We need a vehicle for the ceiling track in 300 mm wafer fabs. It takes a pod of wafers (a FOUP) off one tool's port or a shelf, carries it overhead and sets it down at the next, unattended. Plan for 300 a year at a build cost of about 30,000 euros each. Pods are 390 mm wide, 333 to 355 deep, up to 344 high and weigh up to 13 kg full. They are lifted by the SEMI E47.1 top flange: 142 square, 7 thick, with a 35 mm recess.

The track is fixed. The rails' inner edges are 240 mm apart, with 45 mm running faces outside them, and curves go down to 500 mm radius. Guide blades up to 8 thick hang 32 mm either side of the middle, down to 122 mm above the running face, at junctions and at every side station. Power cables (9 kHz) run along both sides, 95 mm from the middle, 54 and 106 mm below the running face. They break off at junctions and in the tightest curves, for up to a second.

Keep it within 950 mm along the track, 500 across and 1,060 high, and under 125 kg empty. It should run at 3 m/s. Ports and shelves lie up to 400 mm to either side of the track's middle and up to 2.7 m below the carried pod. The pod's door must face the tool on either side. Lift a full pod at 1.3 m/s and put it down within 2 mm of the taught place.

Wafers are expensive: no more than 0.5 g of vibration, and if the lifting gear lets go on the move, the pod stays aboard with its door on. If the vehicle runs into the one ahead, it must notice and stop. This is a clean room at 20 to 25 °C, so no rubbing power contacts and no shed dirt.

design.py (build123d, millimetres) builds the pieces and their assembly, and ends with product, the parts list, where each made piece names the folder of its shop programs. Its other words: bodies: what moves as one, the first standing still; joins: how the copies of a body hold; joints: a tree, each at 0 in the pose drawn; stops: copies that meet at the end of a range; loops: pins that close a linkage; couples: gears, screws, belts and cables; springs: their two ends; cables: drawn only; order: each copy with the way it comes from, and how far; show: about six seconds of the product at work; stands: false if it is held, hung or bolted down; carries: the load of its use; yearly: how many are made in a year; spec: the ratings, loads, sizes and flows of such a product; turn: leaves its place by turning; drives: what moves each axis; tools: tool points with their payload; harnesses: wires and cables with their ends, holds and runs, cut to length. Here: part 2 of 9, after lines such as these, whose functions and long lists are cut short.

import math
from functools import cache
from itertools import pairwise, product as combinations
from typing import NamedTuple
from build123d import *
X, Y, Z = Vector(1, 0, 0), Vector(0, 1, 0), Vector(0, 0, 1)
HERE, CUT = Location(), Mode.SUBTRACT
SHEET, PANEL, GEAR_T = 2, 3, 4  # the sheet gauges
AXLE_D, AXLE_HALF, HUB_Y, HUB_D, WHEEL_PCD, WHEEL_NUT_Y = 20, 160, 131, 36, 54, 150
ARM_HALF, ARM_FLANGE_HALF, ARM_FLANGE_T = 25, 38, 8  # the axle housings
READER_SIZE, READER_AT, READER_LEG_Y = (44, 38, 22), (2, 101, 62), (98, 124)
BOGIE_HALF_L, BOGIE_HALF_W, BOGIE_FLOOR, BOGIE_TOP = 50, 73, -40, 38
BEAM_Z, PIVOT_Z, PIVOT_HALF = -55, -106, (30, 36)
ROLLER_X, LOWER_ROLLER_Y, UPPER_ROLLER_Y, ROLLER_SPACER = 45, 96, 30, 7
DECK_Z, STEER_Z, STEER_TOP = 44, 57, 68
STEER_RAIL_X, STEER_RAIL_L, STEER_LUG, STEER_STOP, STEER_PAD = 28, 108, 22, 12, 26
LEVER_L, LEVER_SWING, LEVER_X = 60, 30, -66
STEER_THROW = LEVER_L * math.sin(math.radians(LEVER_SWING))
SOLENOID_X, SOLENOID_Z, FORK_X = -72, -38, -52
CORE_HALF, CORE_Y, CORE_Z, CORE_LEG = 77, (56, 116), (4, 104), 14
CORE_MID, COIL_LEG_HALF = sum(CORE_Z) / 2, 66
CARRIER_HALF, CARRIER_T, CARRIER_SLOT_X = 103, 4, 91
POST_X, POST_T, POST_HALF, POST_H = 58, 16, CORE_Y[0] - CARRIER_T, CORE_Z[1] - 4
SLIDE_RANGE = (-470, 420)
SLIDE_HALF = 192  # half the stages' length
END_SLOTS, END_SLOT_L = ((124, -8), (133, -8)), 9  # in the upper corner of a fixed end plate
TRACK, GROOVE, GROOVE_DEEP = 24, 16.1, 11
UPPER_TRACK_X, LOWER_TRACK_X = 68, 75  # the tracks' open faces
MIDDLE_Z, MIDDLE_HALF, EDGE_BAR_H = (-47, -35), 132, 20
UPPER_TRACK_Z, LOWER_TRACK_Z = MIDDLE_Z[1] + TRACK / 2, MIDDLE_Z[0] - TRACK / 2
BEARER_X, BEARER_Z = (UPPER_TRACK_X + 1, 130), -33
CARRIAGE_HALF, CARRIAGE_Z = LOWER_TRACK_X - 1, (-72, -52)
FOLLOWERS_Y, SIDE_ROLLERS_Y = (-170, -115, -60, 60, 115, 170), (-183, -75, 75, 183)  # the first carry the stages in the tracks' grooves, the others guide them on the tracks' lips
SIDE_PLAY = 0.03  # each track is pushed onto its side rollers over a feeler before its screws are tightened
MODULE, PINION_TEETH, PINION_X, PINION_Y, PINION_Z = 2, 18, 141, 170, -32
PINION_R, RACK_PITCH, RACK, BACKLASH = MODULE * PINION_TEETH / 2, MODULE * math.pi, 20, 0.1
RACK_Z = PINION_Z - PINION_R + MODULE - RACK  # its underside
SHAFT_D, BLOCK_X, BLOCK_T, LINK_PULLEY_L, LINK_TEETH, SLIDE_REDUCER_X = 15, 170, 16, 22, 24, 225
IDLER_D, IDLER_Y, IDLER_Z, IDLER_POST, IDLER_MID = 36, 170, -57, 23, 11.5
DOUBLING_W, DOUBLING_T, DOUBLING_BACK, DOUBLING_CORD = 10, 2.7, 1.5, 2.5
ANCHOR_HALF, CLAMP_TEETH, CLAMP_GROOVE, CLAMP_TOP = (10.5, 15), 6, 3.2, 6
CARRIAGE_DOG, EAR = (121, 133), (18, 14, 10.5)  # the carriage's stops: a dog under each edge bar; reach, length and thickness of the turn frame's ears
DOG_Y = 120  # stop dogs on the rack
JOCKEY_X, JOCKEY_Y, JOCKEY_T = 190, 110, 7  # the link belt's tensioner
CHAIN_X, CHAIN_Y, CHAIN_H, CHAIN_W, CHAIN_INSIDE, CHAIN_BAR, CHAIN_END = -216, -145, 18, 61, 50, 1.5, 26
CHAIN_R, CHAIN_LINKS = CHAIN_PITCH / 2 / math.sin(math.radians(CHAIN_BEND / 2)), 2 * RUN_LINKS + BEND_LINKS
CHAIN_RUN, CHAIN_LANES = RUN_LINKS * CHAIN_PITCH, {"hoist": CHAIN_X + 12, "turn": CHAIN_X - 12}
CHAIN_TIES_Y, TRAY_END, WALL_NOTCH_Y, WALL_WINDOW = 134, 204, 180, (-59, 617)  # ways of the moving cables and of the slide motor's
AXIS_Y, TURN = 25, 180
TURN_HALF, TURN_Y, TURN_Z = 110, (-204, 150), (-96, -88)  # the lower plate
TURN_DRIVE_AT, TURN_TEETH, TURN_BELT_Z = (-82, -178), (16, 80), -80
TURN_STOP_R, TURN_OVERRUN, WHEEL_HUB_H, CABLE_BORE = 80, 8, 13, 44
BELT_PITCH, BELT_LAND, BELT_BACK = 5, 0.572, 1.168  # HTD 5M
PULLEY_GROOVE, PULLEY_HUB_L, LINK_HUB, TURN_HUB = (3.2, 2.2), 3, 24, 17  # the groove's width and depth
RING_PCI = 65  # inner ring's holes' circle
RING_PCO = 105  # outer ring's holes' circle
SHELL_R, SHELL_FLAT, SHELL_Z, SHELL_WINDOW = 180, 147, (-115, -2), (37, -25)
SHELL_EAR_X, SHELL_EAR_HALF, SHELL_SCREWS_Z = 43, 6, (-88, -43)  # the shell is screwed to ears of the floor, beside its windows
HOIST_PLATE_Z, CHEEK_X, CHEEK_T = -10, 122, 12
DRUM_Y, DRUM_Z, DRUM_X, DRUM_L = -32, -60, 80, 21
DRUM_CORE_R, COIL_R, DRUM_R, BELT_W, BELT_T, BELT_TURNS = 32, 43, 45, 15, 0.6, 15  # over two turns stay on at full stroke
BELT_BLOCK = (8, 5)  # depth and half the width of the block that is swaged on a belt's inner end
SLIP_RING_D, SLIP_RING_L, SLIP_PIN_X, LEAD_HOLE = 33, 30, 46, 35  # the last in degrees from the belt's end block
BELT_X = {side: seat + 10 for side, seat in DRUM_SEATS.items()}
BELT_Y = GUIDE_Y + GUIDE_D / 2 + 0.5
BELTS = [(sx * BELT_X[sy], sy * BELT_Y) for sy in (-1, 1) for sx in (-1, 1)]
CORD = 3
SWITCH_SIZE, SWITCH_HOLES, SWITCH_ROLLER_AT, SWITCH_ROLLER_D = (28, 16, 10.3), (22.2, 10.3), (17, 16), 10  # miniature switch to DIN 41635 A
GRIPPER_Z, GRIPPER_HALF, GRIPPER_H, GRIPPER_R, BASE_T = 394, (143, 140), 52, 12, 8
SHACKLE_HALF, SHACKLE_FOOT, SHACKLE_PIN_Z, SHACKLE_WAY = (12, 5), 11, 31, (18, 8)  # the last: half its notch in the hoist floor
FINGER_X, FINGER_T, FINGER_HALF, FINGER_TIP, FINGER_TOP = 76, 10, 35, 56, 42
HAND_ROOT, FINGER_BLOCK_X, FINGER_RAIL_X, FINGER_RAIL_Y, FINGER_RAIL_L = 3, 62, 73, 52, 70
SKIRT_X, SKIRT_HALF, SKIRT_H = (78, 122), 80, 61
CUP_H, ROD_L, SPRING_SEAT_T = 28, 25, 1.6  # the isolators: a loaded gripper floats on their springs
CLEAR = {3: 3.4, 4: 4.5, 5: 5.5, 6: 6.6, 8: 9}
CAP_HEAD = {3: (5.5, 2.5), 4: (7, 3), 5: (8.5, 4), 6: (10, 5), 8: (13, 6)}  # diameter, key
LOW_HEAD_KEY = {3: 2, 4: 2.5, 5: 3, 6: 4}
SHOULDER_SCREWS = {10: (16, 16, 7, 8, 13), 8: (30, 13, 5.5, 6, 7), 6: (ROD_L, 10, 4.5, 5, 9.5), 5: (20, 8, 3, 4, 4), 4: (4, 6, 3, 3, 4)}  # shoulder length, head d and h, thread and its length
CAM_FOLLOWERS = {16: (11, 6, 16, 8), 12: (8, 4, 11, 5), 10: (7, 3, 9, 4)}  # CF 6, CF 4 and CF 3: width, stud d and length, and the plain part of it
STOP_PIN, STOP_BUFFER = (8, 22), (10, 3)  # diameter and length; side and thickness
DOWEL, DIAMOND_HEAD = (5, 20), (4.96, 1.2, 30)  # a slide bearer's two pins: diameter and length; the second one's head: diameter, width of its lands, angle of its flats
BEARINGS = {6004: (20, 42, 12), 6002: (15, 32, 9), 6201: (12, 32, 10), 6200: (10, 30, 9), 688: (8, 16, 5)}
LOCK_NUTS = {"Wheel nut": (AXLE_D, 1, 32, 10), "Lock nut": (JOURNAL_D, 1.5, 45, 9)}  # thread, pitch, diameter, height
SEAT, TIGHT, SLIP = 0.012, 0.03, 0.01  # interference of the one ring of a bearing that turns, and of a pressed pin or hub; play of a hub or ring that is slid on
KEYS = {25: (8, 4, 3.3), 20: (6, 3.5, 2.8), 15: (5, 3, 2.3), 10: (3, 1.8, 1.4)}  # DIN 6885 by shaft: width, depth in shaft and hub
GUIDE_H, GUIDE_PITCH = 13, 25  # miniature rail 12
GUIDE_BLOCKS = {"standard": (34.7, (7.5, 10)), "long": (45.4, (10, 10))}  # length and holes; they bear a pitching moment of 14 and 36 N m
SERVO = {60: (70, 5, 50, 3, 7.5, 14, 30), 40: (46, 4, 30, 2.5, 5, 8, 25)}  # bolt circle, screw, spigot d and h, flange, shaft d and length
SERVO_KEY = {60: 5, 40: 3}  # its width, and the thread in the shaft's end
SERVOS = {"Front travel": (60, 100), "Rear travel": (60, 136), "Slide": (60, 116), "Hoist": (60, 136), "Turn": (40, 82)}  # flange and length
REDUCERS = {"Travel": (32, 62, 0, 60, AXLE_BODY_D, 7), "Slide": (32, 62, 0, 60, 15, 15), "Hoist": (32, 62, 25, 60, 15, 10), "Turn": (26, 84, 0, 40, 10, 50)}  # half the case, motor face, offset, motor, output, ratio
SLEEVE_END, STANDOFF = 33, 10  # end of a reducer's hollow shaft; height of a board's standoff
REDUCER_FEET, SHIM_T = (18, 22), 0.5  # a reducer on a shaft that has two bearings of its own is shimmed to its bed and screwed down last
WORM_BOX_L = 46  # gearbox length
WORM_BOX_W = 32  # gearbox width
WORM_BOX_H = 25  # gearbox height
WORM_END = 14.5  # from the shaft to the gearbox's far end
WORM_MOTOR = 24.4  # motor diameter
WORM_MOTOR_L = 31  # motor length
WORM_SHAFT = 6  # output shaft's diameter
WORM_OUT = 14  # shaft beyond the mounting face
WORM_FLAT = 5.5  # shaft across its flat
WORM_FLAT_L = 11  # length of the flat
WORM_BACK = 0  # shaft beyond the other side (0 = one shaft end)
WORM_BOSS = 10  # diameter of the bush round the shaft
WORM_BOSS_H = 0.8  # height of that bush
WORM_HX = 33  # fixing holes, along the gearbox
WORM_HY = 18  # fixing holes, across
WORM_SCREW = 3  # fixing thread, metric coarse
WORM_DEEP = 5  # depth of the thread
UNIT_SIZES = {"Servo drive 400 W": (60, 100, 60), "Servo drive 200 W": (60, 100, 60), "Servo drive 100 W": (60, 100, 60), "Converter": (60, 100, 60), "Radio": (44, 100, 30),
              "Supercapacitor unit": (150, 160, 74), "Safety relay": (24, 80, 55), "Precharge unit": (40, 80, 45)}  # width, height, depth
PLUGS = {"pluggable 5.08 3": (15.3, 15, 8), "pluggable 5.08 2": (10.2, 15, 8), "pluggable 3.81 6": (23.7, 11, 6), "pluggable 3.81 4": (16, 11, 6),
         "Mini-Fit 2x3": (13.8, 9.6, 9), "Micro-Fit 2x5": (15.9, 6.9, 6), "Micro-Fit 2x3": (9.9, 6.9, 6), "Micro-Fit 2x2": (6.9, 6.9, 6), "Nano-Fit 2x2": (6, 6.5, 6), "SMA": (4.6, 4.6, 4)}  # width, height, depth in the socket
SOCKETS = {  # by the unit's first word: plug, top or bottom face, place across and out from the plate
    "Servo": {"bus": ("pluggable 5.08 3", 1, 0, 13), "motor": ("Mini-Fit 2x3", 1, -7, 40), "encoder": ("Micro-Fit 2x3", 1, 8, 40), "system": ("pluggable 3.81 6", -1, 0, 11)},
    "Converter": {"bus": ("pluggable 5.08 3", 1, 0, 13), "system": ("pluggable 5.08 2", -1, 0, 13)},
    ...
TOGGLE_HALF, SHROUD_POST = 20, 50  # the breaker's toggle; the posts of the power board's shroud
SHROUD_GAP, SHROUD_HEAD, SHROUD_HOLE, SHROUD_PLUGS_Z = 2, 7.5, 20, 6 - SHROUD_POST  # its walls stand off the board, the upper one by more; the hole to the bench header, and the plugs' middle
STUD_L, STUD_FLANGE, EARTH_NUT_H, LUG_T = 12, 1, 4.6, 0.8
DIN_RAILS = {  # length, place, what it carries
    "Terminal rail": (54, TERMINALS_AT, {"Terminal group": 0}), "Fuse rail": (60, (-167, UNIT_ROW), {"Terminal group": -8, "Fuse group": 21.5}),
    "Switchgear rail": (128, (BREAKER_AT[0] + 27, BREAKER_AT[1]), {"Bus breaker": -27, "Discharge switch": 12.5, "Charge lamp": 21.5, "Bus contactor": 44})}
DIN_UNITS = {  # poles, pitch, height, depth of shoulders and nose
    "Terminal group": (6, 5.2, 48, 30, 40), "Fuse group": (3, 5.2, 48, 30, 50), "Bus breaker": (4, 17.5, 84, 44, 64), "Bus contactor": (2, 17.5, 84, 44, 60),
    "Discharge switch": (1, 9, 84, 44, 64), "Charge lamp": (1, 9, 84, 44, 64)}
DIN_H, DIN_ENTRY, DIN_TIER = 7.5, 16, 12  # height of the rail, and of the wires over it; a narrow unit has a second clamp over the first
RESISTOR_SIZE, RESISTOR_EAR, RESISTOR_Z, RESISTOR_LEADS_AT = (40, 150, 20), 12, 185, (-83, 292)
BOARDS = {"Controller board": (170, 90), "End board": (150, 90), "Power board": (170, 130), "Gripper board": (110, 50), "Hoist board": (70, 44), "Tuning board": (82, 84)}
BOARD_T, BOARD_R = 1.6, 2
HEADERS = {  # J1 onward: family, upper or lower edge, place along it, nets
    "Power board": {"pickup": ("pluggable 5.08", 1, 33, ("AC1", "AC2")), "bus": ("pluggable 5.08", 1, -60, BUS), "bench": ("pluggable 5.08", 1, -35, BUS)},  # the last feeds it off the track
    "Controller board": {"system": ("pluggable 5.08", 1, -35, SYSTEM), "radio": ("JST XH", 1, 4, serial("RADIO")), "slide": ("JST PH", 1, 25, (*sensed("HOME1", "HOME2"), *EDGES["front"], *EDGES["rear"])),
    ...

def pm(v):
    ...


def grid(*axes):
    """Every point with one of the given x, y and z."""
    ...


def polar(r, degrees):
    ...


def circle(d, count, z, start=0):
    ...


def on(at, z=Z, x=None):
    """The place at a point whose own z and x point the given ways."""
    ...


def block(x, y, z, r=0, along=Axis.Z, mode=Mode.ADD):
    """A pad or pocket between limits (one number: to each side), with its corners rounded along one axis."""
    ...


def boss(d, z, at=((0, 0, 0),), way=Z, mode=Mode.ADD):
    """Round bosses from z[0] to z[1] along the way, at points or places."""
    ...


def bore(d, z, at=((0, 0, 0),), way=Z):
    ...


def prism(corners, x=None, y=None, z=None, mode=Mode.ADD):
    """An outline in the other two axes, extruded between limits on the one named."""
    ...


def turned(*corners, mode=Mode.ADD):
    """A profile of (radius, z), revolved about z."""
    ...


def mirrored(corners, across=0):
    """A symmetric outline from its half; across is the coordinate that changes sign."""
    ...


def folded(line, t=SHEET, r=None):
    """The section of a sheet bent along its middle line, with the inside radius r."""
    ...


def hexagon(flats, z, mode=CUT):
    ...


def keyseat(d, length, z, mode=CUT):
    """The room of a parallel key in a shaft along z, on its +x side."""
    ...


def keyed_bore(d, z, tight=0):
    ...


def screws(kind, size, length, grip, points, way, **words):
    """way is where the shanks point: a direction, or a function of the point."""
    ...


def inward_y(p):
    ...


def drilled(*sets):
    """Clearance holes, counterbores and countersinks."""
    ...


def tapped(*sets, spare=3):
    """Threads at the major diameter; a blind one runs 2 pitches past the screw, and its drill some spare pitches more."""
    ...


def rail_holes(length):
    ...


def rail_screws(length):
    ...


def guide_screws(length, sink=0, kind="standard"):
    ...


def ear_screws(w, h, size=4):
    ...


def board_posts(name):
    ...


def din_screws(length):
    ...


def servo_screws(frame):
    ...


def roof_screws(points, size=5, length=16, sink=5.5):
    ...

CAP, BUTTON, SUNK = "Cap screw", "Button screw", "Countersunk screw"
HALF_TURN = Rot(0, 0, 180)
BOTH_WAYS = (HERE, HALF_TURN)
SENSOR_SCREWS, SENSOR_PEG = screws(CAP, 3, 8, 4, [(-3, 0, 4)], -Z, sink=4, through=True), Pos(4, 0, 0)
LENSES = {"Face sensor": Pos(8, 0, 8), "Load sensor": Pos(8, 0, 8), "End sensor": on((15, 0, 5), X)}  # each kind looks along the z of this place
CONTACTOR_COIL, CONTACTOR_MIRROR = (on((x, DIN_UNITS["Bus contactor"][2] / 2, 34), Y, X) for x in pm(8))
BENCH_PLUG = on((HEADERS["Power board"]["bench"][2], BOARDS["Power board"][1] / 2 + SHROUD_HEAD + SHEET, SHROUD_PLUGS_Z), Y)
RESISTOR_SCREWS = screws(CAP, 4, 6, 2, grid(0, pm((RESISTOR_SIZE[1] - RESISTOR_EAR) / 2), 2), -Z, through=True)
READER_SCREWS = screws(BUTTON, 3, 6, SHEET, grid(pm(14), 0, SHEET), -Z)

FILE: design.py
SHELF_SCREWS = screws(BUTTON, 4, 8, SHEET, grid(-ARM_HALF - SHEET, (READER_LEG_Y[0] + 6, READER_LEG_Y[1] - 6), BOGIE_TOP - 9), X)
HUB_KEY_Z, HUB_KEY_L = HUB_Y + 9, 14
LOWER_ROLLERS = [on(p, -Z) for p in grid(pm(ROLLER_X), pm(LOWER_ROLLER_Y), BEAM_Z)]
DECK_SCREWS = screws(SUNK, 5, 16, DECK_Z - BOGIE_TOP, grid(pm(40), pm(62), DECK_Z), -Z)
STEER_BUFFER = on((0, STEER_THROW + STEER_LUG + STOP_BUFFER[1], DECK_Z + 6.5), -Y)
STEER_RAILS = [on((x, 0, DECK_Z), Z, Y) for x in pm(STEER_RAIL_X)]
STEER_RAIL_SCREWS = rail_screws(STEER_RAIL_L).at(*STEER_RAILS)
STEER_SCREWS = guide_screws(10, 4, "long").at(*STEER_RAILS)
UPPER_ROLLERS = [Pos(p) for p in grid(pm(ROLLER_X), pm(UPPER_ROLLER_Y), STEER_TOP)]
STEER_SENSORS = [on((-BOGIE_HALF_L, s * (STEER_THROW + 34), BOGIE_TOP - 8), -X, -Y * s) for s in (-1, 1)]  # they face the fork at each end of its throw
FORK_SCREWS = screws(SUNK, 4, 12, 6, grid(FORK_X - 6, pm(9), STEER_TOP - 6), X)
SOLENOID = on((SOLENOID_X, 0, SOLENOID_Z), X, Z)
LEVER_PIN = Pos(LEVER_L, 0, 6)
SOLENOID_SCREWS = screws(BUTTON, 4, 10, 4, grid(0, pm(21), 4), -Z).at(SOLENOID)
BRACKET_SCREWS = screws(CAP, 4, 30, -BOGIE_HALF_L - SOLENOID_X, grid(SOLENOID_X, pm(38), (-34, -18)), X)

# ---- Pickup
POSTS = [Pos(x, 0, 0) for x in pm(POST_X)]
POST_SCREWS = screws(CAP, 6, 16, 5.5, grid(pm(POST_X), pm(26), -5.5), Z, sink=6.5)
CORE_SCREWS = screws(CAP, 5, 30, CORE_LEG + CARRIER_T, grid(pm(POST_X), CORE_Y[0] + CORE_LEG, (CORE_MID - 26, CORE_MID + 26)), -Y)
TUNING_BOARD = on((-POST_X - POST_T / 2, 0, CORE_MID), -X, -Y)
TUNING_COVER_SCREWS = screws(BUTTON, 4, 8, SHEET, grid(pm(POST_X), 0, POST_H + SHEET), -Z, black=True)
COIL_LEGS = [on((0, s * (CORE_Y[0] + CORE_LEG), CORE_MID), Y * s, X) for s in (1, -1)]

# ---- Slide
BEARER_SCREWS = roof_screws(grid((79, 122), (-165, 0, 165)))
BEARER_DOWELS = [Pos(79, y, -10) for y in pm(105)]
BEARER_FOLLOWERS = [on((BEARER_X[0], y, UPPER_TRACK_Z), -X) for y in FOLLOWERS_Y]
BEARER_SIDE_ROLLERS = [on((UPPER_TRACK_X + 16 / 2 + SIDE_PLAY, y, BEARER_Z + CAM_FOLLOWERS[16][2]), Z, -X) for y in SIDE_ROLLERS_Y]  # the x of each points at its track
CARRIAGE_FOLLOWERS = [turn * on((CARRIAGE_HALF, y, LOWER_TRACK_Z), X) for turn in BOTH_WAYS for y in FOLLOWERS_Y]
CARRIAGE_SIDE_ROLLERS = [turn * on((LOWER_TRACK_X - 12 / 2 - SIDE_PLAY, y, CARRIAGE_Z[1] - CAM_FOLLOWERS[12][2]), -Z, X) for turn in BOTH_WAYS for y in SIDE_ROLLERS_Y]
SENSOR_BLOCKS = [turn * Pos(0, SLIDE_HALF - 25, 0) for turn in BOTH_WAYS]
SENSOR_BLOCK_SCREWS = roof_screws(grid(0, (-17, 7)))
HOME_SENSOR = on((0, 5, -24), -Z, Y)  # through holes of the middle plate, both see the ends of the carriage only when it is home
UPPER_TRACKS = [turn * Pos(UPPER_TRACK_X, 0, UPPER_TRACK_Z) for turn in BOTH_WAYS]
LOWER_TRACKS = [turn * Pos(-LOWER_TRACK_X, 0, LOWER_TRACK_Z) for turn in BOTH_WAYS]
TRACK_WEB, TRACK_HOLES_Y = (TRACK + GROOVE_DEEP) / 2, (-165, -55, 55, 165)
UPPER_TRACK_SCREWS = screws(CAP, 5, 16, 6.5, grid(pm(UPPER_TRACK_X - TRACK_WEB), TRACK_HOLES_Y, MIDDLE_Z[1] - 6.5), Z, sink=5.5)
LOWER_TRACK_SCREWS = screws(CAP, 5, 16, 6.5, grid(pm(LOWER_TRACK_X + TRACK_WEB), TRACK_HOLES_Y, MIDDLE_Z[0] + 6.5), -Z, sink=5.5)
EDGE_BAR_SCREWS = screws(CAP, 5, 16, 6.5, grid(MIDDLE_HALF - 12, (-115, 0, 115), MIDDLE_Z[0] + 6.5), -Z, sink=5.5)
RACK_SCREWS = screws(CAP, 4, 25, 15.5, grid(MIDDLE_HALF + 15.5, (-150, -75, 0, 75, 150), RACK_Z + 7), -X, sink=4.5)
SIDE_DOG = screws(CAP, 6, 8, 0, [(MIDDLE_HALF + RACK, DOG_Y, RACK_Z + 7)], -X)
UNDER_DOG = screws(CAP, 6, 8, 0, [(MIDDLE_HALF + RACK / 2, -DOG_Y, RACK_Z)], Z)
SLIDE_STOPS = [Pos(BLOCK_X - 8, DOG_Y - 5 - STOP_BUFFER[1] + SLIDE_RANGE[0] / 2, 0) * HALF_TURN, Pos(BLOCK_X - 8, 5 + STOP_BUFFER[1] - DOG_Y + SLIDE_RANGE[1] / 2, 0)]
SLIDE_BUFFERS = [on((3, 0, RACK_Z + 7), -Y), on((-20, 0, RACK_Z - 6), -Y)]  # each on its stop
SLIDE_STOP_SCREWS = roof_screws(grid(0, (-8, 8)))
CARRIAGE_DOGS = [turn * on((CARRIAGE_DOG[0], -CARRIAGE_DOG[1], MIDDLE_Z[0] - EDGE_BAR_H), -Z) for turn in BOTH_WAYS]
EARS = [turn * Pos(TURN_HALF, abs(end) / 2 + 5 + STOP_BUFFER[1] - CARRIAGE_DOG[1], CARRIAGE_Z[0]) for turn, end in zip(BOTH_WAYS, SLIDE_RANGE)]
EAR_BUFFER = on((CARRIAGE_DOG[0] - TURN_HALF, 0, -EAR[2] / 2), -Y)
IDLER_SEATS = [on((-MIDDLE_HALF, y, IDLER_Z), -X) for y in pm(IDLER_Y)]
END_PLATES = [Pos(0, y, 0) for y in pm(SLIDE_HALF + PANEL / 2)]
END_PLATE_SCREWS = {stage: screws(BUTTON, 3, 8, PANEL, [(x, y, z) for x, z in holes for y in pm(SLIDE_HALF + PANEL)], inward_y) for stage, holes in {
    "Fixed": [(-124, -27), (124, -27), END_SLOTS[0], (0, -7)], "Middle": [(-123, -42), (0, -42), (123, -42)], "Carriage": [(-45, -61), (45, -61)]}.items()}
PINIONS = [on((0, y, PINION_Z), X, -Z) for y in pm(PINION_Y)]
BEARING_BLOCKS = [on((BLOCK_X, -PINION_Y, PINION_Z), X, Z), on((BLOCK_X, PINION_Y, PINION_Z), X, Z), on((BLOCK_X + LINK_PULLEY_L + 1, PINION_Y, PINION_Z), -X, Z)]
BEARING_BLOCK_SCREWS = roof_screws(grid(0, pm(21))).at(on((-PINION_Z, 0, -BLOCK_T / 2), X, Z))
SLIDE_REDUCER = on((SLIDE_REDUCER_X, -PINION_Y, PINION_Z), X, Y)
SLIDE_REDUCER_SCREWS = roof_screws(grid(pm(22), pm(18))).at(Pos(SLIDE_REDUCER_X, -PINION_Y, 0))
JOCKEY = on((JOCKEY_X, JOCKEY_Y, PINION_Z - LINK_TEETH * BELT_PITCH / (2 * math.pi) - BELT_BACK - 8), -X, Z)
JOCKEY_SCREWS = roof_screws(grid(JOCKEY_X + 7, (JOCKEY_Y - 8, JOCKEY_Y + 8)))
DRIVE_COVER = Pos(SLIDE_REDUCER_X, -PINION_Y - 32, PINION_Z)
DRIVE_COVER_SCREWS = screws(BUTTON, 4, 8, SHEET, grid(pm(22), -SHEET, pm(22)), Y)
ANCHOR_Z = [IDLER_Z + s * (IDLER_D / 2 + DOUBLING_T) for s in (1, -1)]  # clamping faces of the upper and lower anchors
UPPER_ANCHOR_SCREWS = roof_screws(grid(0, pm(8)))
LOWER_ANCHOR_SCREWS = screws(BUTTON, 4, 10, PANEL, grid(0, pm(8), -PANEL), Z, through=True)
BELT_CLAMP_SCREWS = screws(BUTTON, 3, 12, CLAMP_TOP, grid(pm(DOUBLING_W / 2 + 2.3), pm(1.5 * BELT_PITCH), CLAMP_TOP), -Z)  # beside the belt
CHAIN = Pos(CHAIN_X, CHAIN_Y, TURN_Z[0] / 2)  # the middle of its bend
CHAIN_ENDS = [CHAIN * on((0, CHAIN_RUN, s * CHAIN_R), Z * s, X * s) for s in (1, -1)]  # fixed, moving
CHAIN_HOLES, CHAIN_FOOT = grid(pm(18), CHAIN_END / 2), -TURN_Z[0] / 2 - CHAIN_R  # from an end's pin
CHAIN_SCREWS = roof_screws(CHAIN_HOLES, 4, 12, 5).at(Pos(CHAIN_X, CHAIN_Y + CHAIN_RUN, 0))
CHAIN_FOOT_SCREWS = screws(BUTTON, 4, 8, PANEL, [(x, y, CHAIN_FOOT + PANEL) for x, y in CHAIN_HOLES], -Z).at(CHAIN_ENDS[1])
TRAY_MOUNTS = {lane: [Pos(x, CHAIN_TIES_Y, TURN_Z[0]) * HALF_TURN, on((-104, y, TURN_Z[0]), Z, Y)] for (lane, x), y in zip(CHAIN_LANES.items(), (176, 194))}

# ---- Turn unit
TURN_AXIS = Pos(0, AXIS_Y, TURN_Z[0])
TURN_SCREWS = screws(CAP, 5, 35, 27.5, [(x, y, TURN_Z[1] + 27.5) for x, y in ((-50, 135), (50, 135), (-50, 105), (50, -75), (20, -170), (-20, -170))], -Z, sink=8.5, through=True)
TRAY_SCREWS = screws(BUTTON, 5, 20, 11, grid(-101, (-120, 0, 120), TURN_Z[0] - PANEL), Z, through=True)
TURN_EDGE_SCREWS = screws(BUTTON, 5, 20, 8, grid(101, (-40, 120), TURN_Z[0]), Z, through=True)
RING_SCREWS = screws(CAP, 5, 16, 9.6, circle(RING_PCO, 8, -9.6), Z, sink=5.4, through=True)
TURN_WHEEL_SCREWS = screws(CAP, 5, 16, WHEEL_HUB_H - 5.5, circle(RING_PCI, 4, WHEEL_HUB_H - 5.5), -Z, sink=5.5)
TURN_REDUCER = Pos(*TURN_DRIVE_AT, TURN_Z[0] - REDUCERS["Turn"][0])
TURN_REDUCER_SCREWS = screws(CAP, 4, 12, 3.5, circle(36, 4, TURN_Z[1] - 4.5), -Z, sink=4.5).at(Pos(*TURN_DRIVE_AT, 0))
TURN_SENSOR = on((26, -106, TURN_Z[0]), -Z, Y)  # at home it looks into a hole of the hoist plate
TURN_STOPS = [TURN_AXIS * Pos(*polar(TURN_STOP_R, angle), TURN_Z[1] - TURN_Z[0] - STOP_PIN[1]) for angle in (-TURN_OVERRUN, TURN + TURN_OVERRUN)]
FRAME_MOUNTS = {lane: [Pos(*at, CARRIAGE_Z[0]) for at in places] for lane, places in {"hoist": [(0, 108)], "turn": [(29, 104), (30, -72)]}.items()}
TURN_CENTRES = Vector(0, AXIS_Y) - Vector(*TURN_DRIVE_AT)
TURN_BELT_ANGLE = math.degrees(math.atan2(TURN_CENTRES.Y, TURN_CENTRES.X))

# ---- Hoist
HOIST_PLATE_SCREWS = screws(CAP, 5, 16, 4.5, circle(RING_PCI, 4, -4.5, 45), Z, sink=5.5)
HOIST_REDUCER = on((0, DRUM_Y, DRUM_Z), X, -Y)
DRUM_ENDS = [on((0, DRUM_Y, DRUM_Z), X * s, -Y) for s in (-1, 1)]
HANGER_Z = DRUM_Z + REDUCERS["Hoist"][0] + SHIM_T
HOIST_SHIM = on((0, DRUM_Y, HANGER_Z - SHIM_T), Z, Y)
HOIST_REDUCER_SCREWS = screws(CAP, 5, 20, 12, grid(*map(pm, REDUCER_FEET), 12), -Z, sink=6).at(HOIST_SHIM)
HANGER_SCREWS = screws(CAP, 5, 25, HOIST_PLATE_Z - HANGER_Z, grid(pm(46), (DRUM_Y - 22, DRUM_Y + 22), HANGER_Z), Z, through=True)
CHEEK_SCREWS = screws(CAP, 5, 45, 38, grid(pm(CHEEK_X + CHEEK_T / 2), pm(81), HOIST_PLATE_Z - 38), Z, through=True)
HOIST_FLOOR_SCREWS = screws(BUTTON, 4, 10, PANEL, grid(pm(CHEEK_X + CHEEK_T / 2), pm(45), SHELL_Z[0]), Z)
SHELL_SCREWS = screws(BUTTON, 3, 6, SHEET, grid(SHELL_EAR_X, pm(SHELL_FLAT), SHELL_SCREWS_Z), inward_y, through=True)
TOP_SENSOR = Pos(BELT_X[1] - SHACKLE_WAY[0] - 15, BELT_Y, SHELL_Z[0] + PANEL)  # it sees a shackle of the docked gripper
BELT_LEADS = Pos(*polar(DRUM_CORE_R - 2, 180 + LEAD_HOLE), 0)
BELT_END_SCREW = screws(CAP, 3, 10, 4, [(BELT_BLOCK[0] - 4 - DRUM_CORE_R, 0, BELT_W / 2 + 2.5)], X, sink=4)  # in reach once the belt is paid out
ROTOR_SET_SCREWS = [Rot(0, 0, angle) * on((SHAFT_D / 2 + 5, 0, SLIP_RING_L + 3), X) for angle in (90, 180)]
TURN_PIN, SLIP_PIN = Pos(TURN_STOP_R, 0, HOIST_PLATE_Z), Pos(-SLIP_PIN_X, DRUM_Y, HANGER_Z - 12)
SLIP_RING = on((-SLEEVE_END, DRUM_Y, DRUM_Z), -X, Z)
HOIST_MOUNTS = [on((66, y, HOIST_PLATE_Z), -Z) for y in (5, DRUM_Y)]
HOIST_FLOOR = Pos(0, 0, SHELL_Z[0] + PANEL)
FLOOR_MOUNTS = [HOIST_FLOOR * Pos(62, DRUM_Y, 0), HOIST_FLOOR * on((14, 22, 0), Z, Y), HOIST_FLOOR * Pos(-52, DRUM_Y, 0)]
HOIST_BOARD = HOIST_FLOOR * on((-68, 40, 0), Z, Y)
SLACK_SWITCH_Y, SLACK_SWITCH_H = BELT_Y - (CORD + SWITCH_ROLLER_D) / 2 - SWITCH_ROLLER_AT[1], 22
SLACK_SWITCHES = [turn * HOIST_FLOOR * on((x + SWITCH_SIZE[2] / 2, SLACK_SWITCH_Y, SLACK_SWITCH_H), -X, Z) for turn, side in zip(BOTH_WAYS, (1, -1)) for x in pm(BELT_X[side])]  # one for each belt
SWITCH_SCREWS = screws(CAP, 3, 14, SWITCH_SIZE[2], [(s * SWITCH_HOLES[0] / 2, s * SWITCH_HOLES[1] / 2, SWITCH_SIZE[2]) for s in (-1, 1)], -Z, through=True)
SWITCH_FOOT_SCREWS = screws(BUTTON, 3, 8, PANEL, grid(PANEL - SLACK_SWITCH_H, (-8, 5), -18), -X, through=True)

# ---- Gripper
FINGER_RAILS = [Pos(FINGER_RAIL_X, y, BASE_T) for y in pm(FINGER_RAIL_Y)]
FINGER_BLOCKS = [Pos(FINGER_BLOCK_X, y, BASE_T) for y in pm(FINGER_RAIL_Y)]
FINGER_RAIL_SCREWS = rail_screws(FINGER_RAIL_L).at(*FINGER_RAILS)
FINGER_BRIDGE_SCREWS = guide_screws(10, sink=5).at(*FINGER_BLOCKS)
FINGER_SCREWS = screws(CAP, 5, 16, 4.5, grid(FINGER_X + 4.5, pm(24), BASE_T + GUIDE_H + 6), -X, sink=5.5)
GRIP_MOTOR = on((0, 0, BASE_T + WORM_BOX_H), Z, Y)
SADDLE_SCREWS = screws(BUTTON, 3, 8, SHEET, grid(pm(29), -8, BASE_T + SHEET), -Z, through=True)
ISOLATORS = [Pos(x, y, BASE_T) for x, y in BELTS]
ROD_THREAD = screws("Shoulder screw", *SHOULDER_SCREWS[6][3:], 0, [(0, 0, 0)], Z, through=True)
SHACKLE_PIN = on((-BELT_W / 2 - 0.5, 0, SHACKLE_PIN_Z), X)
SHACKLES = [on((x, y, BASE_T + CUP_H), Z, X * math.copysign(1, x)) for x, y in BELTS]  # the pins' heads face outward
SKIRT_SCREWS = screws(BUTTON, 4, 8, SHEET, grid(SKIRT_X[1] + 11, pm(40), -SHEET), Z, through=True)
CASE_END_SCREWS = screws(SUNK, 3, 8, SHEET, grid(GRIPPER_HALF[0], pm(90), BASE_T / 2), -X)
LID_SCREWS = screws(SUNK, 3, 8, SHEET, grid(pm(45), pm(GRIPPER_HALF[1]), GRIPPER_H - 10), inward_y, through=True)
RIB_SCREWS = screws(CAP, 3, 10, 4.5, grid(pm(25), GRIPPER_HALF[1] - SHEET - 5, BASE_T - 4.5), Z, sink=3.5, through=True)
GRIPPER_BOARD = Pos(0, 100, BASE_T)
GRIPPER_SENSORS = [on((47, -83, BASE_T), Z, Y), on((-97, -83, BASE_T), Z, Y), on((0, 28, 0), -Z, -Y), on((-30, 56, 0), -Z, -X)]  # shut, open, seated; the last sees the flange of a FOUP aboard
GRIPPER_MOUNTS = [Pos(26, 34, BASE_T), Pos(26, -60, BASE_T), on((-40, -112, BASE_T), Z, Y), on((-64, 92, BASE_T), Z, Y)]
SEATED_LEAD = Pos(0, 56, 0)


# ======== Standard parts and bought units

def shank(size, length):
    return (0, -length), (0.38 * size, -length), (size / 2, 0.12 * size - length)


@cache
def make_cap_screw(size, length):
    head, key = CAP_HEAD[size]
    with BuildPart() as p:
        turned(*shank(size, length), (size / 2, 0), (head / 2, 0), (head / 2, 0.9 * size), (0.45 * head, size), (0, size))
        hexagon(key, (0.45 * size, size))
    return p.part


@cache
def make_button_screw(size, length):
    with BuildPart() as p:
        turned(*shank(size, length), (size / 2, 0), (0.95 * size, 0), (0.95 * size, 0.1 * size), (0.7 * size, 0.42 * size, size), (0.42 * size, 0.55 * size), (0, 0.55 * size))
        hexagon(LOW_HEAD_KEY[size], (0.15 * size, size))
    return p.part


@cache
def make_countersunk_screw(size, length):
    with BuildPart() as p:
        turned(*shank(size, length), (size / 2, -0.62 * size), (1.12 * size, 0), (0, 0))
        hexagon(LOW_HEAD_KEY[size], (-0.44 * size, 0))
    return p.part


@cache
def make_set_screw():
    with BuildPart() as p:
        turned(*shank(3, 5), (1.5, 0), (0, 0))
        hexagon(1.5, (-2, 0))
    return p.part


@cache
def make_shoulder_screw(d):
    length, head, high, thread, reach = SHOULDER_SCREWS[d]
    with BuildPart() as p:
        turned(*shank(thread, reach), (thread / 2, 0), (d / 2 - 0.02, 0), (d / 2 - 0.02, length), (head / 2, length), (head / 2, length + high, 0.6), (0, length + high))
        hexagon(d / 2, (length + high / 3, length + high))
    return p.part


@cache
def make_standoff(high=STANDOFF):
    with BuildPart() as p:
        hexagon(5.5, (0, high), Mode.ADD)
        boss(3, (-6, 0))
        bore(3, (high - 7, high))
    return p.part


def ring(inside, outside, z):
    with BuildPart() as p:
        boss(outside, z)
        bore(inside, z)
    return p.part


@cache
def make_washer():
    return ring(6.4, 12, (0, 1.6))


@cache
def make_earth_washer():
    """Its teeth bite through paint and anodising."""
    with BuildPart() as p:
        add(ring(4.3, 8, (0, 0.8)))
        with PolarLocations(4, 8):
            Box(1.8, 1.4, 2, mode=CUT)
    return p.part


@cache
def make_weld_stud():
    with BuildPart() as p:
        turned((0, 0), (2.75, 0), (2.75, STUD_FLANGE), (2, STUD_FLANGE), (2, STUD_L - 0.4), (1.6, STUD_L), (0, STUD_L))
    return p.part


@cache
def make_flange_nut():
    with BuildPart() as p:
        hexagon(7, (0, EARTH_NUT_H), Mode.ADD)
        turned((0, 0), (5, 0), (5, 0.8), (0, 2.8))
        bore(4, (0, EARTH_NUT_H))
    return p.part


@cache
def make_nut():
    with BuildPart() as p:
        hexagon(10, (0, 5.2), Mode.ADD)
        bore(6, (0, 5.2))
    return p.part


@cache
def make_dowel(d, length):
    with BuildPart() as p:
        boss(d, (0, length))
        chamfer(p.edges().filter_by(GeomType.CIRCLE), d / 10)
    return p.part


@cache
def make_diamond_pin():
    """Its two lands locate along x only; along y it takes up 0.07 each way in the distance to the dowel."""
    (d, length), (head, land, angle) = DOWEL, DIAMOND_HEAD
    with BuildPart() as p:
        add(make_dowel(head, length))
        prism(mirrored([(-head / 2, land / 2), (0, (land + head * math.tan(math.radians(angle))) / 2), (head / 2, land / 2)], 1), z=(0, length), mode=Mode.INTERSECT)
        turned((0, 0), (0.4 * d, 0), (d / 2, d / 10), (d / 2, length / 2), (0, length / 2))
    return p.part


@cache
def make_key(width, length):
    """About the axis of its shaft."""
    with BuildPart() as p:
        keyseat(next(d for d in KEYS if KEYS[d][0] == width), length, 0, Mode.ADD)
    return p.part


@cache
def make_inner_ring(number):
    d, outside, width = BEARINGS[number]
    return ring(d, d + 0.32 * (outside - d), (0, width))


@cache
def make_outer_ring(number):
    d, outside, width = BEARINGS[number]
    return ring(d + 0.32 * (outside - d) + 0.2, outside, (0, width))


@cache
def make_circlip():
    with BuildPart() as p:
        boss(31.4, (0, 1.2))
        bore(26.6, (0, 1.2), [(0, -0.6, 0)])
        boss(4.6, (0, 1.2), grid(pm(4.8), -12.3, 0))
        block(2.75, (-17, 0), (0, 1.2), mode=CUT)
        bore(2, (0, 1.2), grid(pm(4.8), -12.3, 0))
    return p.part


@cache
def make_lock_nut(name):
    d, _, outside, high = LOCK_NUTS[name]
    r = outside / 2
    with BuildPart() as p:
        turned((d / 2, 0), (d / 2 + 3, 0), (d / 2 + 3, 0.5), (r, 1.5), (r, high), (d / 2, high))
        with PolarLocations(r, 4):
            block(2, 2.5 if d > 20 else 2, (0, high), mode=CUT)  # slots to DIN 981
    return p.part


@cache
def make_cam_follower(d):
    wide, thread, reach, _ = CAM_FOLLOWERS[d]
    with BuildPart() as p:
        turned(*shank(thread, reach), (thread / 2, 0), (0.34 * d, 0), (0.34 * d, 0.5), (d / 2, 0.5, 0.3), (d / 2, wide + 0.5, 0.3), (0, wide + 0.5))
        hexagon(thread / 2 + 0.5, (wide - 2.5, wide + 1))
    return p.part


def coil_spring(wire, outside, length, turns):
    """As fitted."""
    r = (outside - wire) / 2
    with BuildPart() as p:
        with BuildLine():
            path = Helix((length - wire) / turns, length - wire, r, center=(0, 0, wire / 2))
        with BuildSketch(Plane(path @ 0, z_dir=path % 0)):
            Circle(wire / 2)
        sweep(is_frenet=True)
    return p.part


def rail_section(play=0.0):
    w, waist = 6 + play, 5 + play
    return mirrored([(w, -play), (w, 3.6), (waist, 4.6), (waist, 5.4), (w, 6.4), (w, 8 + play)])


@cache
def make_guide_rail(length):
    with BuildPart() as p:
        prism(rail_section(), x=length / 2)
        with Locations(*grid(rail_holes(length), 0, 8)):
            CounterBoreHole(1.75, 3, 4.5)
    return p.part


@cache
def make_guide_block(kind="standard"):
    length, holes = GUIDE_BLOCKS[kind]
    with BuildPart() as p:
        block(length / 2 - 6.5, 13.5, (3, GUIDE_H))
        block(length / 2, 13.1, (3, GUIDE_H - 0.5))  # end caps with their wipers
        prism(rail_section(0.1), x=length, mode=CUT)
        bore(3, (-3.5, 0), grid(*map(pm, holes), GUIDE_H))
    return p.part


@cache
def make_worm_gearbox():
    mid = WORM_END - WORM_BOX_L / 2
    with BuildPart() as gearbox:
        with Locations((mid, 0, -WORM_BOX_H / 2)):
            Box(WORM_BOX_L, WORM_BOX_W, WORM_BOX_H)
        fillet(gearbox.edges().filter_by(Axis.Z), 3)
        with BuildSketch(Plane.XY.offset(-2)):
            with Locations((mid, 0)):
                RectangleRounded(WORM_BOX_L, WORM_BOX_W, 3)
                RectangleRounded(WORM_BOX_L - 0.8, WORM_BOX_W - 0.8, 2.6, mode=Mode.SUBTRACT)
        extrude(amount=-0.4, mode=Mode.SUBTRACT)  # the joint under the cover plate
        with Locations((0, 0, WORM_BOSS_H / 2)):
            Cylinder(WORM_BOSS / 2, WORM_BOSS_H)
        with Locations((0, 0, -WORM_BOX_H / 2)):
            Cylinder(WORM_SHAFT / 2 + 0.05, 2 * WORM_BOX_H, mode=Mode.SUBTRACT)
        with Locations(*[(mid + x * WORM_HX / 2, y * WORM_HY / 2, -WORM_DEEP / 2) for x in (-1, 1) for y in (-1, 1)]):
            Cylinder(WORM_SCREW / 2, WORM_DEEP, mode=Mode.SUBTRACT)
    return gearbox.part


@cache
def make_worm_motor():
    back = WORM_END - WORM_BOX_L - WORM_MOTOR_L
    with BuildPart() as motor:
        with Locations(Location((back + WORM_MOTOR_L / 2, 0, -WORM_BOX_H / 2), (0, 90, 0))):
            Cylinder(WORM_MOTOR / 2, WORM_MOTOR_L)
        fillet(motor.faces().sort_by(Axis.X)[0].edges(), 1.5)
        with Locations(Location((back - 1.2, 0, -WORM_BOX_H / 2), (0, 90, 0))):
            Cylinder(WORM_MOTOR * 0.2, 2.4)  # the rear bearing
    return motor.part


@cache
def make_worm_tags():
    back = WORM_END - WORM_BOX_L - WORM_MOTOR_L
    with BuildPart() as tags:
        with Locations((back - 4, WORM_MOTOR * 0.33, -WORM_BOX_H / 2), (back - 4, -WORM_MOTOR * 0.33, -WORM_BOX_H / 2)):
            Box(8, 0.5, 2.8)
            Cylinder(0.6, 3, rotation=(90, 0, 0), mode=Mode.SUBTRACT)
    return tags.part


@cache
def make_worm_shaft():
    with BuildPart() as shaft:
        with Locations((0, 0, (WORM_OUT - WORM_BOX_H - WORM_BACK) / 2)):
            Cylinder(WORM_SHAFT / 2, WORM_OUT + WORM_BOX_H + WORM_BACK)
        chamfer(shaft.edges().filter_by(GeomType.CIRCLE), 0.4)
        with Locations((WORM_FLAT, 0, WORM_OUT - WORM_FLAT_L / 2)):
            Box(WORM_SHAFT, WORM_SHAFT, WORM_FLAT_L, mode=Mode.SUBTRACT)
        if WORM_BACK:
            with Locations((WORM_FLAT, 0, WORM_FLAT_L / 2 - WORM_BOX_H - WORM_BACK)):
                Box(WORM_SHAFT, WORM_SHAFT, WORM_FLAT_L, mode=Mode.SUBTRACT)
    return shaft.part


def motor_sockets(name):
    """Power and encoder; an angled plug's cable leaves along x, a straight one's against it."""
    frame, length = SERVOS[name]
    if name.endswith("travel"):
        return [Pos(x, frame / 2, 13 - length) * Rot(0, -90, 0) for x in (7.5, -7.5)]
    if name == "Hoist":
        return [Pos(x, frame / 2, z) * Rot(0, 90, 0) for x, z in ((6, -50), (-6, -0.55 * length))]
    return [Pos(x, frame / 2, z) for x, z in (grid(0, (-44, -58)) if name == "Slide" else grid(9, (-45, -66)))]


def straight_plugs(name):
    """The plugs of the motors under the top plate, and the mouths that they go into."""
    kinds = ("Micro-Fit 2x2" if name == "Turn" else "Micro-Fit 2x3", "Nano-Fit 2x2")
    return [(kind, socket * on((-0.15 * SERVOS[name][0], 4, 0), -X, Z)) for kind, socket in zip(kinds, motor_sockets(name)) if not name.endswith("travel")]


@cache
def make_motor_plug():
    """An angled plug over a socket of a 60 flange motor; its cable leaves toward +x."""
    with BuildPart() as p:
        block(13, (1, 21), 7.2, 2, Axis.X)
        boss(10, (13, 22), [(0, 13, 0)], X)
        boss(12, (22, 30), [(0, 13, 0)], X)  # gland nut
        block(9 - TIGHT, (0, 9), 5.6 - TIGHT, mode=CUT)
    return p.part

@cache
def make_motor(name):
    frame, length = SERVOS[name]
    bolts, size, spigot, high, flange, shaft, _ = SERVO[frame]
    half, cover = frame / 2, 50 if name == "Hoist" else 0.3 * (frame - 4)
    with BuildPart() as p:
        block(half, half, (cover - length, 0))
        chamfer(p.edges().filter_by(Axis.Z), 0.06 * frame)
        if name == "Hoist":
            block(24, 24, (26 - length, cover - length), 5)  # brake
            turned((0, 26 - length), (21, 26 - length), (21, -length, 2), (0, -length))  # encoder
        else:
            block(half - 2, half - 2, (-length, cover - length))
        with Locations(*motor_sockets(name)):
            Box(0.3 * frame, 18, 11.2)
        for plug, place in straight_plugs(name):
            socket_mouth(plug, place)
        boss(spigot, (0, high))
        bore(2 * CLEAR[size], (-length, -flange), circle(bolts, 4, 0, 45))
        drilled(servo_screws(frame))
        bore(shaft + 0.2, (-0.8 * length, high))
    return p.part


@cache
def make_motor_shaft(name):
    frame, length = SERVOS[name]
    (*_, d, reach), key = SERVO[frame], SERVO_KEY[frame]
    with BuildPart() as p:
        boss(d, (-0.75 * length, reach))
        chamfer(p.edges().group_by(Axis.Z)[-1], 0.04 * d)
        block(key / 2, (0, d / 2 + 0.4 * key), (0.28 * reach, 0.88 * reach))
        bore(key, (reach - 2 * key, reach))
    return p.part


@cache
def make_reducer(name):
    """Output along z, motor toward +x."""
    half, face, offset, frame, d, _ = REDUCERS[name]
    _, _, spigot, high, _, shaft, reach = SERVO[frame]
    inlet, sleeve = [(0, offset, 0)], d if name == "Turn" else d + 10
    with BuildPart() as p:
        block(half, (-half, max(half, offset + frame / 2)), half, 4)
        block((half, face), (offset - frame / 2, offset + frame / 2), frame / 2, 3, Axis.X)
        if name == "Turn":
            boss(40, (-half - 2, -half))  # bearing cap
            bore(4, (0, 6), grid(pm(17), -half, pm(17)), Y)  # spare fixing holes
        bore(sleeve + 0.2, (-10.1 if name == "Turn" else -half, half))
        bore(gear_d(name) + 0.2, pm(6.1))
        bore(8.2, (-10, face), inlet, X)
        bore(1.7 * shaft + 0.2, (face - reach - 2.1, face), inlet, X)
        bore(spigot, (face - high - 1, face), inlet, X)
        for size, points, way, deep in reducer_holes(name):
            bore(size, (0, deep), points, way)
    return p.part


def gear_d(name):
    half, _, offset, *_ = REDUCERS[name]
    return 2 * offset - 2 if offset else 1.25 * half


def motor_seat(name):
    _, face, offset, *_ = REDUCERS[name]
    return on((face, offset, 0), -X, Y if name == "Travel" else -Z)


def reducer_holes(name):
    half, face, offset, frame, _, _ = REDUCERS[name]
    motor = (SERVO[frame][1], [(face, offset + u, v) for u, v, _ in circle(SERVO[frame][0], 4, 0, 45)], -X, 11)
    if name == "Turn":
        return [motor, (4, circle(36, 4, half), -Z, 10)]
    return [motor, (5, grid(pm(REDUCER_FEET[0]), -half if offset else half, pm(REDUCER_FEET[1])), Y if offset else -Y, 11), (4, grid(-half, pm(22), pm(22)), X, 8)]


@cache
def make_reducer_output(name):
    half, _, offset, _, d, _ = REDUCERS[name]
    with BuildPart() as p:
        boss(gear_d(name), pm(6))
        if offset:
            Torus(offset, 4.3, mode=CUT)
        if name == "Turn":
            boss(d, (-10, half + 22))
            keyseat(d, 10, half + 16, Mode.ADD)
        else:
            boss(d + 10, pm(half + 1))
            keyed_bore(d, pm(half + 1))
    return p.part


@cache
def make_reducer_input(name):
    half, face, offset, frame, _, _ = REDUCERS[name]
    *_, shaft, reach = SERVO[frame]
    inlet = [(0, offset, 0)]
    with BuildPart() as p:
        boss(8, (-9.9 if offset else gear_d(name) / 2 + 0.5, face - reach - 1), inlet, X)
        boss(1.7 * shaft, (face - reach - 2, face - 6), inlet, X)  # hub, with the keyway
        bore(shaft, (face - reach - 0.5, face), inlet, X)
        with Locations(motor_seat(name)):
            block(SERVO_KEY[frame] / 2, (0, shaft / 2 + 0.46 * SERVO_KEY[frame]), (0, reach), mode=CUT)
    return p.part


def pitch_radius(teeth):
    return teeth * BELT_PITCH / (2 * math.pi)


def pulley_teeth(teeth, z, start=0):
    """An HTD 5M rim with a groove at the angle start."""
    tip = pitch_radius(teeth) - BELT_LAND
    with BuildSketch(Plane.XY.offset(z[0]), mode=Mode.PRIVATE) as rim:
        Circle(tip)
        with PolarLocations(tip, teeth, start):
            SlotOverall(2 * PULLEY_GROOVE[1], PULLEY_GROOVE[0], mode=CUT)
    extrude(rim.sketch, z[1] - z[0])


def timing_belt(small, large, centres, width):
    """Round a pulley at the origin and one on +x, with a tooth on -x."""
    r1, r2 = pitch_radius(small), pitch_radius(large)
    lean = math.asin((r2 - r1) / centres)
    wrap, run = r1 * (math.pi / 2 - lean), centres * math.cos(lean)
    half = wrap + run + r2 * (math.pi / 2 + lean)
    teeth = round(2 * half / BELT_PITCH)

    def point(s, h):
        s = (s + half) % (2 * half) - half
        t = min(abs(s), wrap) / r1 + max(abs(s) - wrap - run, 0) / r2
        share = min(max((abs(s) - wrap) / run, 0), 1)
        r = r1 + share * (r2 - r1) + h
        return share * centres - r * math.cos(t), math.copysign(r * math.sin(t), s)

    with BuildPart() as p:
        with BuildSketch():
            with BuildLine():
                ThreePointArc(*[point(s, BELT_BACK) for s in (-wrap, 0, wrap)])
                ThreePointArc(*[point(s, BELT_BACK) for s in (wrap + run, half, -wrap - run)])
                for side in (-1, 1):
                    Line(point(side * wrap, BELT_BACK), point(side * (wrap + run), BELT_BACK))
            make_face()
            add(Face(Wire.make_polygon([point(2 * half * k / teeth + u, -BELT_LAND - deep) for k in range(teeth) for u, deep in ((-1.5, 0), (-0.7, 1.9), (0.7, 1.9), (1.5, 0))])), mode=CUT)
        extrude(amount=width / 2, both=True)
    return p.part


@cache
def make_slip_ring_stator():
    with BuildPart() as p:
        boss(SLIP_RING_D, (1, SLIP_RING_L))
        block((0, 28), 5, (9, 21))  # a fork that keeps it from turning
        block((18, 28), 2.1, (9, 17), mode=CUT)
        bore(22.2, (0, SLIP_RING_L))
    return p.part


@cache
def make_slip_ring_rotor():
    with BuildPart() as p:
        boss(22, (0, DRUM_X - SLEEVE_END))
        boss(SHAFT_D + 10, (SLIP_RING_L + 0.5, SLIP_RING_L + 5.5))  # two set screws in this collar drive it
        bore(SHAFT_D + 0.04, (0, DRUM_X))
        bore(3, (-6, 0), ROTOR_SET_SCREWS)
    return p.part


@cache
def make_sensor(kind):
    with BuildPart() as p:
        block(15, 6, (0, 8), 1)
        boss(2.4, (-2, 0), [SENSOR_PEG])
        bore(4, (-0.5, 0), [LENSES[kind]])
        drilled(SENSOR_SCREWS)
    return p.part


def sensor_holes(*places, through=True):
    """A thread for its screw, and a hole for the peg that keeps it from turning."""
    tapped(SENSOR_SCREWS._replace(through=through).at(*places), spare=2)
    bore(2.5, (-12 if through else -3, 0), [place * SENSOR_PEG for place in places])


@cache
def make_slack_switch():
    """On its side, with the lever toward +y."""
    long, high, thick = SWITCH_SIZE
    with BuildPart() as p:
        block(long / 2, high / 2, (0, thick), 2.5)
        block((-7, -4), (high / 2, high / 2 + 1.5), (thick / 2 - 2, thick / 2 + 2))  # plunger
        drilled(SWITCH_SCREWS)
    return p.part


@cache
def make_slack_switch_lever():
    """As a taut belt presses it."""
    (x, y), top, middle = SWITCH_ROLLER_AT, SWITCH_SIZE[1] / 2, SWITCH_SIZE[2] / 2
    with BuildPart() as p:
        prism(folded([(-10, top), (-10, top + 1.75), (x, top + 1.75), (x, y)], 0.5), z=(middle - 2.1, middle + 2.1))
        boss(SWITCH_ROLLER_D, pm(2), [(x, y, middle)])
    return p.part


@cache
def make_track_unit(name):
    """It hangs by its top, and looks over the wheel at the track's side."""
    long, wide, high = READER_SIZE
    with BuildPart() as p:
        block(long / 2, wide / 2, (-high, 0), 2)
        if name == "Port link":
            bore(5, pm(1), grid((-12, -4, 4, 12), wide / 2, -6), Y)  # lenses
        else:
            block(15, (wide / 2 - 1, wide / 2), (-10, -2), 1.5, Axis.Y, CUT)  # window
        bore(3, (-SHEET - 6, 0), READER_SCREWS.seats)
    return p.part


def sockets(name):
    """The plugs of an electrical unit, and the mouths that they go into."""
    return {use: (plug, on((x, side * UNIT_SIZES[name][1] / 2, z), Y * side, X)) for use, (plug, side, x, z) in SOCKETS.get(name.split()[0], {}).items()}


def socket_mouth(plug, place):
    w, h, deep = PLUGS[plug]
    with Locations(place):
        block(w / 2 + 0.3, h / 2 + 0.3, (-deep - 0.5, 0), mode=CUT)


@cache
def make_electrical_unit(name):
    """A case on a flange with screw ears."""
    w, h, deep = UNIT_SIZES[name]
    with BuildPart() as p:
        block(w / 2 + 13, h / 2, (0, 2), 2)
        block(w / 2, h / 2, (2, deep), 2)
        if name.startswith(("Servo", "Converter")):
            with GridLocations(8, 1, 7, 1):
                block(2.5, h / 2, (deep - 10, deep), mode=CUT)  # cooling fins
        for plug, place in sockets(name).values():
            socket_mouth(plug, place)
        drilled(ear_screws(w, h))
    return p.part


@cache
def make_din_rail(name):
    """Top hat rail 35 x 7.5 to EN 60715."""
    length = DIN_RAILS[name][0]
    with BuildPart() as p:
        prism(folded(mirrored([(-17.5, DIN_H - 0.5), (-13, DIN_H - 0.5), (-13, 0.5)]), 1, 0.8), x=length / 2)
        drilled(din_screws(length))
    return p.part


@cache
def make_din_unit(name):
    """On the face of its rail, with the wires' entries above and below."""
    poles, pitch, h, shoulder, nose = DIN_UNITS[name]
    half = poles * pitch / 2
    with BuildPart() as p:
        prism(mirrored([(17.55, 0), (17.55, -1.05), (16.9, -1.05), (17.9, -4), (h / 2, -4), (h / 2, shoulder, 2), (0.27 * h, shoulder), (0.27 * h, nose, 1)]), x=half)
        with GridLocations(pitch, h, poles, 2):
            if poles == 1:
                bore(6, pm(6), grid(0, 0, (DIN_ENTRY, DIN_ENTRY + DIN_TIER)), Y)
            else:
                bore(min(pitch - 1, 8), pm(8), [(0, 0, DIN_ENTRY)], Y)
        with GridLocations(pitch, 0.77 * h, poles, 2):
            bore(min(pitch - 2, 6), (shoulder - 6, shoulder))  # clamping screws
        if name == "Bus breaker":
            block(TOGGLE_HALF, (2, 10), (nose, nose + 10), 1)  # toggle
        if name == "Charge lamp":
            boss(6, (nose, nose + 2))  # lens
        if name == "Bus contactor":
            bore(3.5, (-8, 0), [pair * Pos(x, 0, 0) for pair in (CONTACTOR_COIL, CONTACTOR_MIRROR) for x in pm(3)])
        if name == "Terminal group":
            with Locations(*grid(pm(half + 3), 0, 0)):
                block(3, 21, (0, 28), 1, Axis.X)  # end stops
    return p.part


@cache
def make_resistor():
    w, long, high = RESISTOR_SIZE
    with BuildPart() as p:
        block(w / 2, long / 2, (0, 2), 2)
        block(w / 2, long / 2 - RESISTOR_EAR, (2, high))
        with GridLocations(6, 1, 6, 1):
            block(1.5, long / 2, (high - 2, high), mode=CUT)  # ribs
        drilled(RESISTOR_SCREWS)
    return p.part


def bare_board(name):
    w, h = BOARDS[name]
    with BuildPart() as p:
        block(w / 2, h / 2, (0, BOARD_T), BOARD_R)
        bore(3.2, (0, BOARD_T), board_posts(name).seats)
    return p.part


@cache
def make_controller_board():
    return bare_board("Controller board")


@cache
def make_end_board():
    return bare_board("End board")


@cache
def make_power_board():
    return bare_board("Power board")


@cache
def make_power_shroud():
    """On a powered track the pickup keeps the power board live, so its walls reach down to the gear plate."""
    (w, h), hem, middle = (size / 2 for size in BOARDS["Power board"]), 1 - STANDOFF - BOARD_T - SHROUD_POST, SHEET / 2
    side, foot, head = w + SHROUD_GAP + middle, -h - SHROUD_GAP - middle, h + SHROUD_HEAD + middle
    with BuildPart() as p:
        prism(folded(mirrored([(-side, hem), (-side, middle)])), y=(foot + 2 * SHEET, head - 2 * SHEET))
        prism(folded([(foot, hem), (foot, middle), (head, middle), (head, hem)]), x=side - 2 * SHEET)
        with GridLocations(8, 1, 19, 1):
            block(2, 2 * h, (-27, -8), 1.5, Axis.Y, CUT)  # vents
            block(2, (-2 * h, 0), (-50, -31), 1.5, Axis.Y, CUT)
        with Locations(*[(HEADERS["Power board"][use][2], head, 0) for use in ("pickup", "bus")]):
            block(7, SHEET, (hem - 5, SHROUD_PLUGS_Z + 11), 2, Axis.Y, CUT)  # their plugs fill these notches
        bore(SHROUD_HOLE, (-SHEET, 0), [BENCH_PLUG])
        bore(CLEAR[3], (0, SHEET), board_posts("Power board").seats)
    return p.part


@cache
def make_hole_plug():
    r = SHROUD_HOLE / 2
    with BuildPart() as p:
        turned((0, 1.5), (r + 2, 1.5, 1), (r + 2, 0), (r - 0.05, 0), (r - 0.05, -SHEET), (r + 0.4, -3.8), (r - 0.5, -8.7), (r - 1.25, -8.7), (r - 1.25, 0), (0, 0))
        with PolarLocations(r, 6):
            block(3, 1, (-9, -0.8), mode=CUT)  # between its fingers
    return p.part


@cache
def make_gripper_board():
    return bare_board("Gripper board")
